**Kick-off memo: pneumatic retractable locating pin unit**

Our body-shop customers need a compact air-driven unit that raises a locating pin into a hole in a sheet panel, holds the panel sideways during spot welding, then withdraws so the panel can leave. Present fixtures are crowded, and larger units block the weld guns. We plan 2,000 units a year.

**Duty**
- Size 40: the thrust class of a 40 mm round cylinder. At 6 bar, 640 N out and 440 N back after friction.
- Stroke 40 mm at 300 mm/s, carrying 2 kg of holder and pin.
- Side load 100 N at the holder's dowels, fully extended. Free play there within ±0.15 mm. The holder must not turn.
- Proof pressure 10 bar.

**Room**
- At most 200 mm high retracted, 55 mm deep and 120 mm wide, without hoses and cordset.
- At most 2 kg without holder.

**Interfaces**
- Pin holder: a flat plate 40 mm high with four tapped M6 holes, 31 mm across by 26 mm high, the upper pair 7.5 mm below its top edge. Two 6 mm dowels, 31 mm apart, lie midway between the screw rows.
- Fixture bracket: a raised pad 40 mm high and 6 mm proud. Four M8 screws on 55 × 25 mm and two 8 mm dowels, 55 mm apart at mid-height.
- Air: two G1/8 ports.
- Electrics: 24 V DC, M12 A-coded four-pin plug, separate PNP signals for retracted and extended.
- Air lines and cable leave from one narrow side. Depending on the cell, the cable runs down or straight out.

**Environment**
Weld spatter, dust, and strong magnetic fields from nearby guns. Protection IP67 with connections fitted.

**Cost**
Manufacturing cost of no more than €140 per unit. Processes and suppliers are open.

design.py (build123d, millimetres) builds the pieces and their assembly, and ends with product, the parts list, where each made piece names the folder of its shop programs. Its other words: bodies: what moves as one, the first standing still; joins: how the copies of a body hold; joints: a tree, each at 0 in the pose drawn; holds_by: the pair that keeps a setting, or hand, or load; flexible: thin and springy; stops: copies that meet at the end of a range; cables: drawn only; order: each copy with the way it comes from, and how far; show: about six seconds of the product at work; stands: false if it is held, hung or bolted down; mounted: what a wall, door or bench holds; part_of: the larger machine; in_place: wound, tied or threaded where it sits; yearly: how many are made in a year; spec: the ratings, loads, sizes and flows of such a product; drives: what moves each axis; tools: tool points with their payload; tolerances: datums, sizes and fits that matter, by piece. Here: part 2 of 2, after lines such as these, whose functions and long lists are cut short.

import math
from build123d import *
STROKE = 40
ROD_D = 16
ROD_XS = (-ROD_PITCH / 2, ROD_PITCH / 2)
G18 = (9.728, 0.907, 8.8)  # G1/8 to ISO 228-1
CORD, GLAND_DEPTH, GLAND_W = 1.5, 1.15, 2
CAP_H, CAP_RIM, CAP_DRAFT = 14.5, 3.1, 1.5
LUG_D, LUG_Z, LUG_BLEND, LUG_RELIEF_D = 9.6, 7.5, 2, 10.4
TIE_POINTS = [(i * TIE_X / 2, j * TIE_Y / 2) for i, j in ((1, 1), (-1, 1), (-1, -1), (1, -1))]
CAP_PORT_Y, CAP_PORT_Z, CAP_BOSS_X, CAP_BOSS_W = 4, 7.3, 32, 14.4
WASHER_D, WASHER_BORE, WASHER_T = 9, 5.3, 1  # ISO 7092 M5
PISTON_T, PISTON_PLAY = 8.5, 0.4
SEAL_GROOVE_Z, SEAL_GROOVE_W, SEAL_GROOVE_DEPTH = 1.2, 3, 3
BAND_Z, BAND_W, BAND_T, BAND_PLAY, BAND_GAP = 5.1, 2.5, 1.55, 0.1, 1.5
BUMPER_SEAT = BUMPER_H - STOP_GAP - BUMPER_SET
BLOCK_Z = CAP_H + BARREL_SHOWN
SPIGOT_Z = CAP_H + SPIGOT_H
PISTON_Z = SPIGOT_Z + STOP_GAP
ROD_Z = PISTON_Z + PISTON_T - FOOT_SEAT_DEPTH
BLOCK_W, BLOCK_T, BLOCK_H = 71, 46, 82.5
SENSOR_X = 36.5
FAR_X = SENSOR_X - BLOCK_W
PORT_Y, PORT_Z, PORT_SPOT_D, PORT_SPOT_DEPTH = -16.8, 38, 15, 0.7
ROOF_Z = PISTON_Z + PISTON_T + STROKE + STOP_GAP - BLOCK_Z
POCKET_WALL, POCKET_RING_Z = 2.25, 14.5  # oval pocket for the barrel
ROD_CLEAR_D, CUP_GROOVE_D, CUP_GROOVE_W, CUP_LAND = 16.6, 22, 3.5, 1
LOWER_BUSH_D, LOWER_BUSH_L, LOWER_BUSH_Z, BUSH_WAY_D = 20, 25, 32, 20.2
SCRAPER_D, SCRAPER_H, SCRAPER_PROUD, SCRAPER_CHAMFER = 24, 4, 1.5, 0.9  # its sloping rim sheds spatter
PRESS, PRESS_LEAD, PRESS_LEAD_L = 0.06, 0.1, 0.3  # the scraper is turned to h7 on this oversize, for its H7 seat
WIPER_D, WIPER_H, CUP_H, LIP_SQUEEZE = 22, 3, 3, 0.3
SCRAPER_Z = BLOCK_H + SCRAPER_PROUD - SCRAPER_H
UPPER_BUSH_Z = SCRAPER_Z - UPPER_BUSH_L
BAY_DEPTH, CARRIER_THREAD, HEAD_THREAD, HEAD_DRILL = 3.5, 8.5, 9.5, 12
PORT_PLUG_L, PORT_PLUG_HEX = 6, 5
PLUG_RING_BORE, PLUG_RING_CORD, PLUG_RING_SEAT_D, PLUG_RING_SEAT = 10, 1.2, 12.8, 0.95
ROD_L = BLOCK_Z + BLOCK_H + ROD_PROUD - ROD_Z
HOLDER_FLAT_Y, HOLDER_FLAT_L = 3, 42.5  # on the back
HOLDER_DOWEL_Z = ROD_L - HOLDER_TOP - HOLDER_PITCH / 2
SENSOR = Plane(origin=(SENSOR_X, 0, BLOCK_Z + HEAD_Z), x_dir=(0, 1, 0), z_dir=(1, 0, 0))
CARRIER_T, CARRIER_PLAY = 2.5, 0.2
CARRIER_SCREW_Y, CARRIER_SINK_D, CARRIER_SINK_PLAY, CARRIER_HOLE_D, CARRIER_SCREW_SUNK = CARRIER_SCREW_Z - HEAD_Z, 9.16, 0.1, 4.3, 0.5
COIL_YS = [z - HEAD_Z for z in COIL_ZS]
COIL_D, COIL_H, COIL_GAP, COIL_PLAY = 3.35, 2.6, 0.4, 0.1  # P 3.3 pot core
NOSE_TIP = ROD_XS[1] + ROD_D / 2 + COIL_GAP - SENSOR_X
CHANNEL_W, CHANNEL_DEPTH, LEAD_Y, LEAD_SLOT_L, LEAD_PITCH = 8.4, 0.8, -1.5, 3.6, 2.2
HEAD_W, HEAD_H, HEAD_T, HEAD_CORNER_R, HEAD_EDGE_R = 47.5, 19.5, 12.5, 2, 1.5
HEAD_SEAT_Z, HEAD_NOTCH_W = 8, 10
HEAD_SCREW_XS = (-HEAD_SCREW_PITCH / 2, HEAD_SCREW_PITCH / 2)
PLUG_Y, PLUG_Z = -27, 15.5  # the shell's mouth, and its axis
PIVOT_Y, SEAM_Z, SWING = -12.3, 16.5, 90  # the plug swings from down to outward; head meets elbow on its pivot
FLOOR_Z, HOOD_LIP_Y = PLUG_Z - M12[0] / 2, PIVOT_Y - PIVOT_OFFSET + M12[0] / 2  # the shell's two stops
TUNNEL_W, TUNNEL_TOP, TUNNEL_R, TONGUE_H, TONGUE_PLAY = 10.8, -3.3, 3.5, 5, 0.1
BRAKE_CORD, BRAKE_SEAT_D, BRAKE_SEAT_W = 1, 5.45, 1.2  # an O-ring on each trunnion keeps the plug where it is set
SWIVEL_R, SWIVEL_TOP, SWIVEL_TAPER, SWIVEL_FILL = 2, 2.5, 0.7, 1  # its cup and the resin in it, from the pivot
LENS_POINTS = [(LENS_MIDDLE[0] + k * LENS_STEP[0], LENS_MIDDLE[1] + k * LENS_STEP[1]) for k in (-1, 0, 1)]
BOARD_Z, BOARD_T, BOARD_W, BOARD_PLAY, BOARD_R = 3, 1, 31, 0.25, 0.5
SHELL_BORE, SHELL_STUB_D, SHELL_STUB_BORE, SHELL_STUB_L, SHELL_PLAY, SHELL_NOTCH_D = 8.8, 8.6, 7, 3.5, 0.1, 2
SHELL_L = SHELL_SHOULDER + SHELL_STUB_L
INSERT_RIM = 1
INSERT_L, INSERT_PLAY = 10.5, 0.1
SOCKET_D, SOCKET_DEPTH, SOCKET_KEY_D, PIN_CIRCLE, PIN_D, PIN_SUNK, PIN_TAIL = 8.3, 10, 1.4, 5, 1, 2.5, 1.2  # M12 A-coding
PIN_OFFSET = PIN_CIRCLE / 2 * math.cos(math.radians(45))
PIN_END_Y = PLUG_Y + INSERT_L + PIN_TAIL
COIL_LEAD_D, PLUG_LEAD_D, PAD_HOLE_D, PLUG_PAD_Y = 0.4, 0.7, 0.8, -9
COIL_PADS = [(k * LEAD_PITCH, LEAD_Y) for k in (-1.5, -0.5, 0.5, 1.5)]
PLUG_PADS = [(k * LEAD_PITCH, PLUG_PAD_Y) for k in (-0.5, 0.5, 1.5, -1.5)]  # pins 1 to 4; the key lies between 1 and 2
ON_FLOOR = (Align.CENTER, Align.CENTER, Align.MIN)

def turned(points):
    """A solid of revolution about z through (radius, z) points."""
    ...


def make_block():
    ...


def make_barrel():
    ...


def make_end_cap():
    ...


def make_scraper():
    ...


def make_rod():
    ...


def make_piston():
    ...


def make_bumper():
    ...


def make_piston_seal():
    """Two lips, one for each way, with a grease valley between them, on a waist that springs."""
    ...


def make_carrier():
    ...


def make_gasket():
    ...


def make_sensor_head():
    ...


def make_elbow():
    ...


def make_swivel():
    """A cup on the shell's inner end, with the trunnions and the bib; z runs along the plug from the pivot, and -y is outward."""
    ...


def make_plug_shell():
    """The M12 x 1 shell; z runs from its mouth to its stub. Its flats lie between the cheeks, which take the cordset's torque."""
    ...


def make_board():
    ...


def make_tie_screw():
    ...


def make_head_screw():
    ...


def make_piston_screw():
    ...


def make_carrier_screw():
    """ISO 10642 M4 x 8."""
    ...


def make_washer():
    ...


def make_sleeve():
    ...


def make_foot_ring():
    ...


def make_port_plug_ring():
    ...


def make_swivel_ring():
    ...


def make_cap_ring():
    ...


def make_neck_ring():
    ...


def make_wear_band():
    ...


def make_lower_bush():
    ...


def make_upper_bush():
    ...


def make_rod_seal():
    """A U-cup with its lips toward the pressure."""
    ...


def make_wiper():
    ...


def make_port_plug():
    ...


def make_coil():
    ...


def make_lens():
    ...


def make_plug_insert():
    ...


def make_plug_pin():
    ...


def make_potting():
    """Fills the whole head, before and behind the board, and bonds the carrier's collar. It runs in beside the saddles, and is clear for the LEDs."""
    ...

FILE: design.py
def make_plug_potting():
    """Seals the pins' tails and bonds the swivel to the shell; in the shell's frame."""
    stub, cup, level = SHELL_STUB_BORE / 2, (SHELL_STUB_D + SHELL_PLAY) / 2, PIVOT_Y + SWIVEL_FILL - PLUG_Y
    with BuildPart() as resin:
        add(turned([(0, INSERT_L), (stub, INSERT_L), (stub, SHELL_L), (cup, SHELL_L), (cup, level), (0, level)]))
        with Locations((0, 0, INSERT_L)), PolarLocations(PIN_CIRCLE / 2, 4, 45):
            Cylinder(PIN_D / 2, PIN_TAIL, align=ON_FLOOR, mode=Mode.SUBTRACT)
    return resin.part


# ---- Leads, in the sensor's frame
def in_product(point):
    return list(SENSOR.from_local_coords(point))


def lead(d, colour, *way, swings=0):
    """A lead through (point, direction) pairs, of which the first so many swing with the plug."""
    turn = lambda v: list(SENSOR.x_dir * v[0] + SENSOR.y_dir * v[1] + SENSOR.z_dir * v[2])
    return {"d": d, "finish": colour, "through": [["plug" if k < swings else "frame", in_product(p), turn(v)] for k, (p, v) in enumerate(way)]}


def coil_lead(coil, pad):
    """Up the nose, down the carrier's channel, and through the potting to the board."""
    (x, y), out, down, bend = COIL_PADS[pad], (0, 0, 1), (0, -1, 0), 2
    start, top, run = math.copysign(0.3, x), COIL_YS[coil], -CARRIER_T
    way = [((start, top, NOSE_TIP + COIL_H), out), ((start, top, run - bend), out), ((start, top - bend, run), down), ((start, top - 4, run), down)]
    if coil:
        way.append(((x, top - 14, run), down))
    return lead(COIL_LEAD_D, "#b5651d plastic", *way, ((x, y + bend, run), down), ((x, y, run + bend), out), ((x, y, BOARD_Z), out))


def plug_lead(pin, colour):
    """From a pin's tail out of the resin at the pivot, in a free bow under the hood, and through the head's floor to its pad."""
    (x, y), up, back = PLUG_PADS[pin], (0, 1, 0), (0, 0, -1)
    tail = (math.copysign(PIN_OFFSET, x), PIN_END_Y, PLUG_Z + math.copysign(PIN_OFFSET, abs(x) - LEAD_PITCH))
    return lead(PLUG_LEAD_D, colour, (tail, up), ((x / 2, PIVOT_Y + SWIVEL_FILL, SEAM_Z), up), ((x, y, FLOOR_Z), back), ((x, y, BOARD_Z + BOARD_T), back), swings=2)


def copies(name, count):
    return [f"{name}-{k + 1}" for k in range(count)]


UP, DOWN, SIDE, FAR_SIDE = [0, 0, 1], [0, 0, -1], [1, 0, 0], [-1, 0, 0]
HEAD_GREY = "#9a9794 plastic"
LENSES = ["Yellow lens-1", "Green lens-1", "Red lens-1"]
ROD_TIP = ROD_Z + ROD_L

product = {
    "name": "Twin-rod pneumatic retractable locating pin unit",
    "yearly": 2000,
    "pieces": {
        "Block": {"folder": "block", "material": "aluminium 6061-T6", "finish": "anodised aluminium"},
        "Barrel": {"folder": "barrel", "material": "aluminium 6063-T6", "finish": "anodised aluminium"},
        "End cap": {"folder": "end_cap", "material": "aluminium A380", "finish": "cast aluminium"},
        "Rod": {"folder": "rod", "material": "steel C45", "finish": "chrome"},  # cut from bar that comes ground, chromed and polished
        "Piston": {"folder": "piston", "material": "aluminium 6061-T6", "finish": "aluminium"},
        "Piston seal": {"folder": "piston_seal", "material": "rubber NBR", "finish": "black rubber"},
        "Bumper": {"folder": "bumper", "material": "TPU", "finish": "#d8b24a plastic"},  # 95 Shore A
        "Scraper": {"folder": "scraper", "material": "brass C360", "finish": "brass"},
        "Carrier": {"folder": "carrier", "material": "PBT-GF30", "finish": "#b4b8b6 plastic"},
        "Carrier gasket": {"folder": "gasket", "material": "foam", "finish": "black rubber"},  # closed-cell nitrile sponge
        "Sensor head": {"folder": "sensor_head", "material": "PBT-GF30", "finish": HEAD_GREY},
        "Elbow": {"folder": "elbow", "material": "PBT-GF30", "finish": HEAD_GREY},
        "Swivel": {"folder": "swivel", "material": "PBT-GF30", "finish": HEAD_GREY},
        "Plug shell": {"folder": "plug_shell", "material": "brass C360", "finish": "nickel"},
        "Sensor board": {"folder": "board", "material": "FR4", "finish": "green plastic"},
        "Tie screw": {"bought": "ISO4762 M5x50", "finish": "zinc steel"},
        "Head screw": {"bought": "ISO4762 M5x16", "finish": "zinc steel"},
        "Piston screw": {"bought": "ISO4762 M8x20", "finish": "zinc steel"},
        "Carrier screw": {"bought": "ISO10642 M4x8", "finish": "zinc steel"},
        "Washer": {"bought": "small washer ISO 7092 M5, 5.3 x 9 x 1", "material": "steel", "finish": "zinc steel"},
        "Head sleeve": {"bought": "mould-in compression limiter for M5, 7 x 8", "material": "brass", "finish": "brass"},
        "Foot O-ring": {"bought": "ORING 9x1.5", "material": "rubber NBR"},
        "Port plug O-ring": {"bought": "ORING 10x1.2", "material": "rubber NBR"},
        "Swivel O-ring": {"bought": "ORING 4x1", "material": "rubber NBR"},
        "Cap O-ring": {"bought": "NBR O-ring 45 x 1.5, laid oval", "material": "rubber NBR", "finish": "black rubber"},
        "Neck O-ring": {"bought": "NBR O-ring 48 x 1.5, laid oval", "material": "rubber NBR", "finish": "black rubber"},
        "Wear band": {"bought": "carbon-filled PTFE guide tape 1.55 thick for a 2.5 groove", "material": "PTFE", "finish": "dark grey plastic", "flexible": True},
        "Lower bush": {"bought": "oil-impregnated sintered bronze bush 16 x 20 x 25", "material": "sintered bronze", "finish": "bronze"},
        "Upper bush": {"bought": "oil-impregnated sintered bronze bush 16 x 22 x 10", "material": "sintered bronze", "finish": "bronze"},
        "Rod seal": {"bought": "polyurethane pneumatic U-cup rod seal 16 x 22 x 3", "material": "TPU", "finish": "#2a6fb5 plastic"},
        "Wiper": {"bought": "polyurethane wiper 16 x 22 x 3", "material": "TPU", "finish": "#2a6fb5 plastic"},
        "Port plug": {"bought": "G1/8 blanking plug with hexagon socket", "material": "brass", "finish": "nickel",
                      "threads": [{"male": True, "d": G18[0], "pitch": G18[1], "from": [0, 0, 0], "to": [0, 0, -PORT_PLUG_L]}]},
        "Sensing coil": {"bought": "proximity sensor coil 100 uH on a P 3.3 ferrite pot core, with two leads", "material": "ferrite", "finish": "dark grey plastic", "grams": 0.1},
        "Yellow lens": {"bought": "light pipe 3 mm, yellow", "material": "PC", "finish": "#d6cc2e plastic"},
        "Green lens": {"bought": "light pipe 3 mm, green", "material": "PC", "finish": "#1fb85a plastic"},
        "Red lens": {"bought": "light pipe 3 mm, red", "material": "PC", "finish": "#d01c28 plastic"},
        "Plug insert": {"bought": "M12 A-coded 4-pin male contact insert, 4 A 60 V", "material": "PA6", "finish": "black plastic"},
        "Plug pin": {"bought": "M12 A-coded 4-pin male contact insert, 4 A 60 V", "material": "brass", "finish": "gold"},
        "Potting": {"bought": "water-clear epoxy potting resin", "material": "resin", "finish": "clear"},
        "Plug potting": {"bought": "water-clear epoxy potting resin, second pour", "material": "resin", "finish": "clear"},
    },
    "bodies": {
        "frame": ["Block-1"],
        "rods": ["Piston-1", "Piston seal-1", "Wear band-1", *copies("Rod", 2), *copies("Piston screw", 2), *copies("Foot O-ring", 2), "Bumper-1"],
        "plug": ["Swivel-1", "Plug shell-1", "Plug insert-1", "Plug potting-1", *copies("Plug pin", 4), *copies("Swivel O-ring", 2)],
    },
    # Every screw is set in medium threadlocker: tie screws 3.5 N m, piston screws 10, head screws 2, carrier screw 0.5 with its seat sealed too.
    "joins": [
        *[[c, "Block-1", "press"] for name in ("Lower bush", "Upper bush", "Scraper") for c in copies(name, 2)],
        ["Bumper-1", "Piston-1", "glue"], ["Bumper-2", "End cap-1", "glue"],
        *[[c, "Carrier-1", "glue"] for c in copies("Sensing coil", 2)],
        *[["Sensor head-1", c, "overmould"] for c in copies("Head sleeve", 2)],
        *[[c, "Sensor head-1", "glue"] for c in LENSES],
        ["Plug insert-1", "Plug shell-1", "glue"],
        ["Swivel-1", "Plug shell-1", "glue"],
        *[["Plug potting-1", c, "glue"] for c in ("Swivel-1", "Plug shell-1")],
        ["Elbow-1", "Sensor head-1", "glue"],  # epoxy on the tongue and the seam; it holds the swivel and seals nothing
        *[["Potting-1", c, "glue"] for c in ("Sensor head-1", "Sensor board-1", "Carrier-1")],
    ],
    "joints": [
        {"name": "stroke", "type": "slide", "on": "frame", "moves": "rods", "at": [0, 0, BLOCK_Z + BLOCK_H], "axis": UP, "range": [0, STROKE]},
        # Set by hand when the unit is installed, to lead the cordset down or outward, clear of the cap's air line
        {"name": "plug swivel", "type": "hinge", "on": "frame", "moves": "plug", "at": in_product((0, PIVOT_Y, SEAM_Z)), "axis": [0, -1, 0], "range": [0, SWING],
         "holds_by": ["Swivel O-ring-1", "Sensor head-1"]},
    ],
    "stops": [
        {"joint": "stroke", "at": 0, "between": ["Piston-1", "Bumper-2"]}, {"joint": "stroke", "at": STROKE, "between": ["Bumper-1", "Block-1"]},
        {"joint": "plug swivel", "at": 0, "between": ["Plug shell-1", "Sensor head-1"]}, {"joint": "plug swivel", "at": SWING, "between": ["Plug shell-1", "Elbow-1"]},
    ],
    "drives": [{"joint": "stroke", "by": ["Barrel-1", "Piston-1"], "rated": 440, "peak": 645, "speed": 300, "brake": False}],
    "tools": [{"on": "Rod-2", "at": [0, HOLDER_FLAT_Y, ROD_Z + HOLDER_DOWEL_Z], "payload_kg": 2}],  # the pin holder lies across both rods
    # Air: 2 to 8 bar from the cell's 5/2 valve; the cap's port drives out, the block's port draws back. The cell's stop button dumps the air.
    # Rail: 24 V DC (10 to 30 V), 0.3 A at most, from the line controller on plug pins 1 (brown, plus) and 3 (blue, 0 V), through fuse F1 and diode D4; D5 clamps surges at 53 V.
    # Detectors' rail: 2 mA from the regulator Q3, held under 29 V by D6; Q1 and Q2 keep the detectors' outputs under it too.
    # Lower coil: two leads to U1; at the rod's waist, the short-proof switch U3 drives pin 2 (white, retracted, 100 mA) and the red LED.
    # Upper coil: two leads to U2; at the rod's waist, the short-proof switch U4 drives pin 4 (black, extended, 100 mA) and the yellow LED. No motor, brake, encoder or fan.
    "cables": [
        *[coil_lead(coil, pad) for coil, pad in ((0, 1), (0, 2), (1, 0), (1, 3))],
        *[plug_lead(pin, f"{colour} plastic") for pin, colour in enumerate(("brown", "white", "blue", "black"))],
    ],
    "order": [
        {"put": ["Block-1"]},
        {"put": copies("Rod seal", 2), "from": DOWN, "travel": 35},  # folded to pass the land
        {"put": ["Neck O-ring-1"], "from": DOWN, "travel": 25},
        {"put": copies("Lower bush", 2), "from": UP, "travel": 60},
        {"put": copies("Upper bush", 2), "from": UP, "travel": 30},  # the room between the bushes is then packed with grease for life
        *[step for k in (1, 2) for step in (
            {"group": f"scraper {k}", "steps": [{"put": [f"Scraper-{k}"]}, {"put": [f"Wiper-{k}"], "from": DOWN, "travel": 10}]},
            {"put": [f"@scraper {k}"], "from": UP, "travel": 15})],
        # The rods are first screwed and dowelled to a setting bar, which holds their flats in one plane until the piston screws are tight.
        {"put": copies("Rod", 2), "from": UP, "travel": 115},  # greased, foot first: no flat or hole meets a lip
        {"group": "piston", "steps": [
            {"put": ["Piston-1"]},
            {"put": ["Piston seal-1"], "from": DOWN, "travel": 10},
            {"put": ["Wear band-1"], "in_place": "wound"},
            {"put": ["Bumper-1"], "from": UP, "travel": 10},
            {"put": copies("Foot O-ring", 2), "from": UP, "travel": 10}]},
        {"put": ["@piston"], "from": DOWN, "travel": 10},
        {"put": copies("Piston screw", 2), "from": DOWN, "travel": 25},
        {"put": ["Barrel-1"], "from": DOWN, "travel": 65},  # greased; it centres the piston, whose screws are tightened only now
        {"group": "cap", "steps": [{"put": ["End cap-1"]}, {"put": ["Cap O-ring-1", "Bumper-2"], "from": UP, "travel": 10}]},
        {"put": ["@cap"], "from": DOWN, "travel": 15},
        {"put": copies("Washer", 4), "from": DOWN, "travel": 10},
        {"put": copies("Tie screw", 4), "from": DOWN, "travel": 60},
        {"group": "port plug", "steps": [{"put": ["Port plug-1"]}, {"put": ["Port plug O-ring-1"], "from": SIDE, "travel": 10}]},
        {"put": ["@port plug"], "from": FAR_SIDE, "travel": 12},
        {"group": "plug", "steps": [
            {"put": ["Plug shell-1"]},
            {"put": ["Plug insert-1", *copies("Plug pin", 4)], "from": DOWN, "travel": 20},  # with its four leads, 60 long, soldered on
            {"put": ["Swivel-1"], "from": UP, "travel": 10},  # its sides flush with the shell's flats
            {"put": ["Plug potting-1"], "in_place": "poured"},
            {"put": ["Swivel O-ring-1"], "from": [0, -1, 0], "travel": 5},
            {"put": ["Swivel O-ring-2"], "from": [0, 1, 0], "travel": 5}]},
        {"group": "sensor", "steps": [  # one sealed module, changed with three screws
            {"put": copies("Head sleeve", 2)},
            {"put": ["Sensor head-1"], "from": SIDE, "travel": 12},  # injected round the sleeves in its mould
            {"put": ["@plug"], "from": SIDE, "travel": 15},  # its leads are drawn through the floor's holes, and sealed there with a drop of epoxy
            {"put": ["Elbow-1"], "from": SIDE, "travel": 15},
            {"put": LENSES, "from": SIDE, "travel": 12},
            # The coils' leads are soldered to the board first. It is threaded on the plug's leads in the open and slid down them; they are soldered and clipped from its back.
            {"put": ["Sensor board-1"], "from": FAR_SIDE, "travel": 10},
            {"put": ["Carrier-1"], "from": FAR_SIDE, "travel": 10},  # the coils pass through its slot, and its collar locates it
            {"put": copies("Sensing coil", 2), "from": FAR_SIDE, "travel": 8},
            {"put": ["Potting-1"], "in_place": "poured"}]},  # under vacuum, open side up, beside the carrier
        {"put": ["Carrier gasket-1"], "from": SIDE, "travel": 10},
        {"put": ["@sensor"], "from": SIDE, "travel": 20},
        {"put": ["Carrier screw-1"], "from": SIDE, "travel": 12},
        {"put": copies("Head screw", 2), "from": SIDE, "travel": 25},
    ],
    "show": [
        {"light": True, "seconds": 0.5},
        {"move": {"stroke": STROKE}, "seconds": 0.8}, {"move": {"stroke": STROKE}, "seconds": 1}, {"move": {"stroke": 0}, "seconds": 0.8},
        {"move": {"stroke": 0}, "seconds": 0.5},
        {"move": {"stroke": STROKE}, "seconds": 0.8}, {"move": {"stroke": STROKE}, "seconds": 0.8}, {"move": {"stroke": 0}, "seconds": 0.8},
        {"move": {"plug swivel": SWING}, "seconds": 0.8}, {"move": {"plug swivel": 0}, "seconds": 0.8},
    ],
    "stands": False,
    "mounted": ["Block-1"],
    "part_of": "car-body welding fixture",
    "tolerances": {"Scraper": {"features": [{"at": [(SCRAPER_D + PRESS) / 2, 0, SCRAPER_H / 2], "size": "h7"}]}},
    "spec": {
        "grams": 1400,
        "size": [None, None, ROD_TIP],
        "volts": 24,
        "ip": 67,
        "mates": [["Block-1", "G1/8"], ["End cap-1", "G1/8"], ["Plug shell-1", "M12x1"], ["Block-1", "M8"]],
        "work": [{"drive": "stroke", "by": "fluid", "out": "stroke", "travel": STROKE, "newtons": 640, "rated": 759}],
        "loads": [{"in": "Barrel-1", "bar": 10}, {"on": "Rod-1", "newtons": 320, "way": DOWN}, {"on": "Rod-2", "newtons": 320, "way": DOWN}],
        "flows": [
            {"of": "air", "bar": 6, "in": [CAP_BOSS_X - 2, CAP_PORT_Y, CAP_PORT_Z], "out": [ROD_XS[1], -ROD_D / 2, CAP_H], "bore": 3},
            {"of": "air", "bar": 6, "in": [SENSOR_X - 3, PORT_Y, BLOCK_Z + PORT_Z], "out": [0, 0, BLOCK_Z], "bore": 3},
        ],
    },
}

if __name__ == "__main__":
    flip = Rot(180, 0, 0)
    in_block = Pos(0, 0, BLOCK_Z)
    on_piston = Pos(0, 0, PISTON_Z)
    far_port = in_block * Pos(FAR_X + PORT_SPOT_DEPTH, PORT_Y, PORT_Z) * Rot(0, -90, 0)
    sensor = SENSOR.location
    plug = sensor * Pos(0, PLUG_Y, PLUG_Z) * Rot(-90, 0, 0)
    pivot = sensor * Pos(0, PIVOT_Y, SEAM_Z) * Rot(-90, 0, 0)
    rod, lower_bush, upper_bush, scraper = make_rod(), make_lower_bush(), make_upper_bush(), make_scraper()
    wiper, rod_seal, foot_ring, bumper = make_wiper(), make_rod_seal(), make_foot_ring(), make_bumper()
    tie_screw, washer, piston_screw, head_screw = make_tie_screw(), make_washer(), make_piston_screw(), make_head_screw()
    coil, sleeve, lens, pin, swivel_ring = make_coil(), make_sleeve(), make_lens(), make_plug_pin(), make_swivel_ring()
    assembly = Compound(children=[
        in_block * make_block(),  # Block-1
        Pos(0, 0, CAP_H) * make_barrel(),  # Barrel-1
        Pos(0, 0, 0) * make_end_cap(),  # End cap-1
        Pos(0, 0, CAP_H - GLAND_DEPTH / 2) * make_cap_ring(),  # Cap O-ring-1
        in_block * Pos(0, 0, POCKET_RING_Z + GLAND_W / 2) * make_neck_ring(),  # Neck O-ring-1
        *[Pos(x, y, LUG_Z - WASHER_T) * washer for x, y in TIE_POINTS],  # Washer
        *[Pos(x, y, LUG_Z - WASHER_T) * flip * tie_screw for x, y in TIE_POINTS],  # Tie screw
        *[in_block * Pos(x, 0, ROOF_Z + CUP_LAND + CUP_GROOVE_W - CUP_H) * rod_seal for x in ROD_XS],  # Rod seal
        *[in_block * Pos(x, 0, LOWER_BUSH_Z) * lower_bush for x in ROD_XS],  # Lower bush
        *[in_block * Pos(x, 0, UPPER_BUSH_Z) * upper_bush for x in ROD_XS],  # Upper bush
        *[in_block * Pos(x, 0, SCRAPER_Z) * wiper for x in ROD_XS],  # Wiper
        *[in_block * Pos(x, 0, SCRAPER_Z) * scraper for x in ROD_XS],  # Scraper
        far_port * make_port_plug(),  # Port plug-1
        far_port * Pos(0, 0, PLUG_RING_SEAT / 2) * make_port_plug_ring(),  # Port plug O-ring-1
        on_piston * make_piston(),  # Piston-1
        on_piston * Pos(0, 0, SEAL_GROOVE_Z + SEAL_GROOVE_W / 2) * make_piston_seal(),  # Piston seal-1
        on_piston * Pos(0, 0, BAND_Z + BAND_PLAY / 2) * make_wear_band(),  # Wear band-1
        on_piston * Pos(0, 0, PISTON_T - BUMPER_SEAT) * bumper,  # Bumper-1
        Pos(0, 0, SPIGOT_Z - BUMPER_SEAT) * bumper,  # Bumper-2
        *[Pos(x, 0, ROD_Z) * rod for x in ROD_XS],  # Rod
        *[Pos(x, 0, ROD_Z - GLAND_DEPTH / 2) * foot_ring for x in ROD_XS],  # Foot O-ring
        *[on_piston * Pos(x, 0, 0) * flip * piston_screw for x in ROD_XS],  # Piston screw
        sensor * Pos(0, 0, -BAY_DEPTH) * make_gasket(),  # Carrier gasket-1
        sensor * make_carrier(),  # Carrier-1
        *[sensor * Pos(0, y, NOSE_TIP) * coil for y in COIL_YS],  # Sensing coil
        sensor * Pos(0, CARRIER_SCREW_Y, -CARRIER_SCREW_SUNK) * make_carrier_screw(),  # Carrier screw-1
        sensor * make_sensor_head(),  # Sensor head-1
        sensor * make_elbow(),  # Elbow-1
        *[sensor * Pos(x, 0, 0) * sleeve for x in HEAD_SCREW_XS],  # Head sleeve
        *[sensor * Pos(x, 0, HEAD_SEAT_Z) * head_screw for x in HEAD_SCREW_XS],  # Head screw
        sensor * Pos(*LENS_POINTS[0], HEAD_T) * lens,  # Yellow lens-1
        sensor * Pos(*LENS_POINTS[1], HEAD_T) * lens,  # Green lens-1
        sensor * Pos(*LENS_POINTS[2], HEAD_T) * lens,  # Red lens-1
        sensor * Pos(0, 0, BOARD_Z) * make_board(),  # Sensor board-1
        sensor * make_potting(),  # Potting-1
        pivot * make_swivel(),  # Swivel-1
        *[pivot * Pos(side * (TUNNEL_W + BRAKE_SEAT_W) / 2, 0, 0) * Rot(0, 90, 0) * swivel_ring for side in (-1, 1)],  # Swivel O-ring
        plug * make_plug_potting(),  # Plug potting-1
        plug * make_plug_shell(),  # Plug shell-1
        plug * make_plug_insert(),  # Plug insert-1
        *[plug * Pos(0, 0, PIN_SUNK - INSERT_RIM) * place * pin for place in PolarLocations(PIN_CIRCLE / 2, 4, 45)],  # Plug pin
    ])
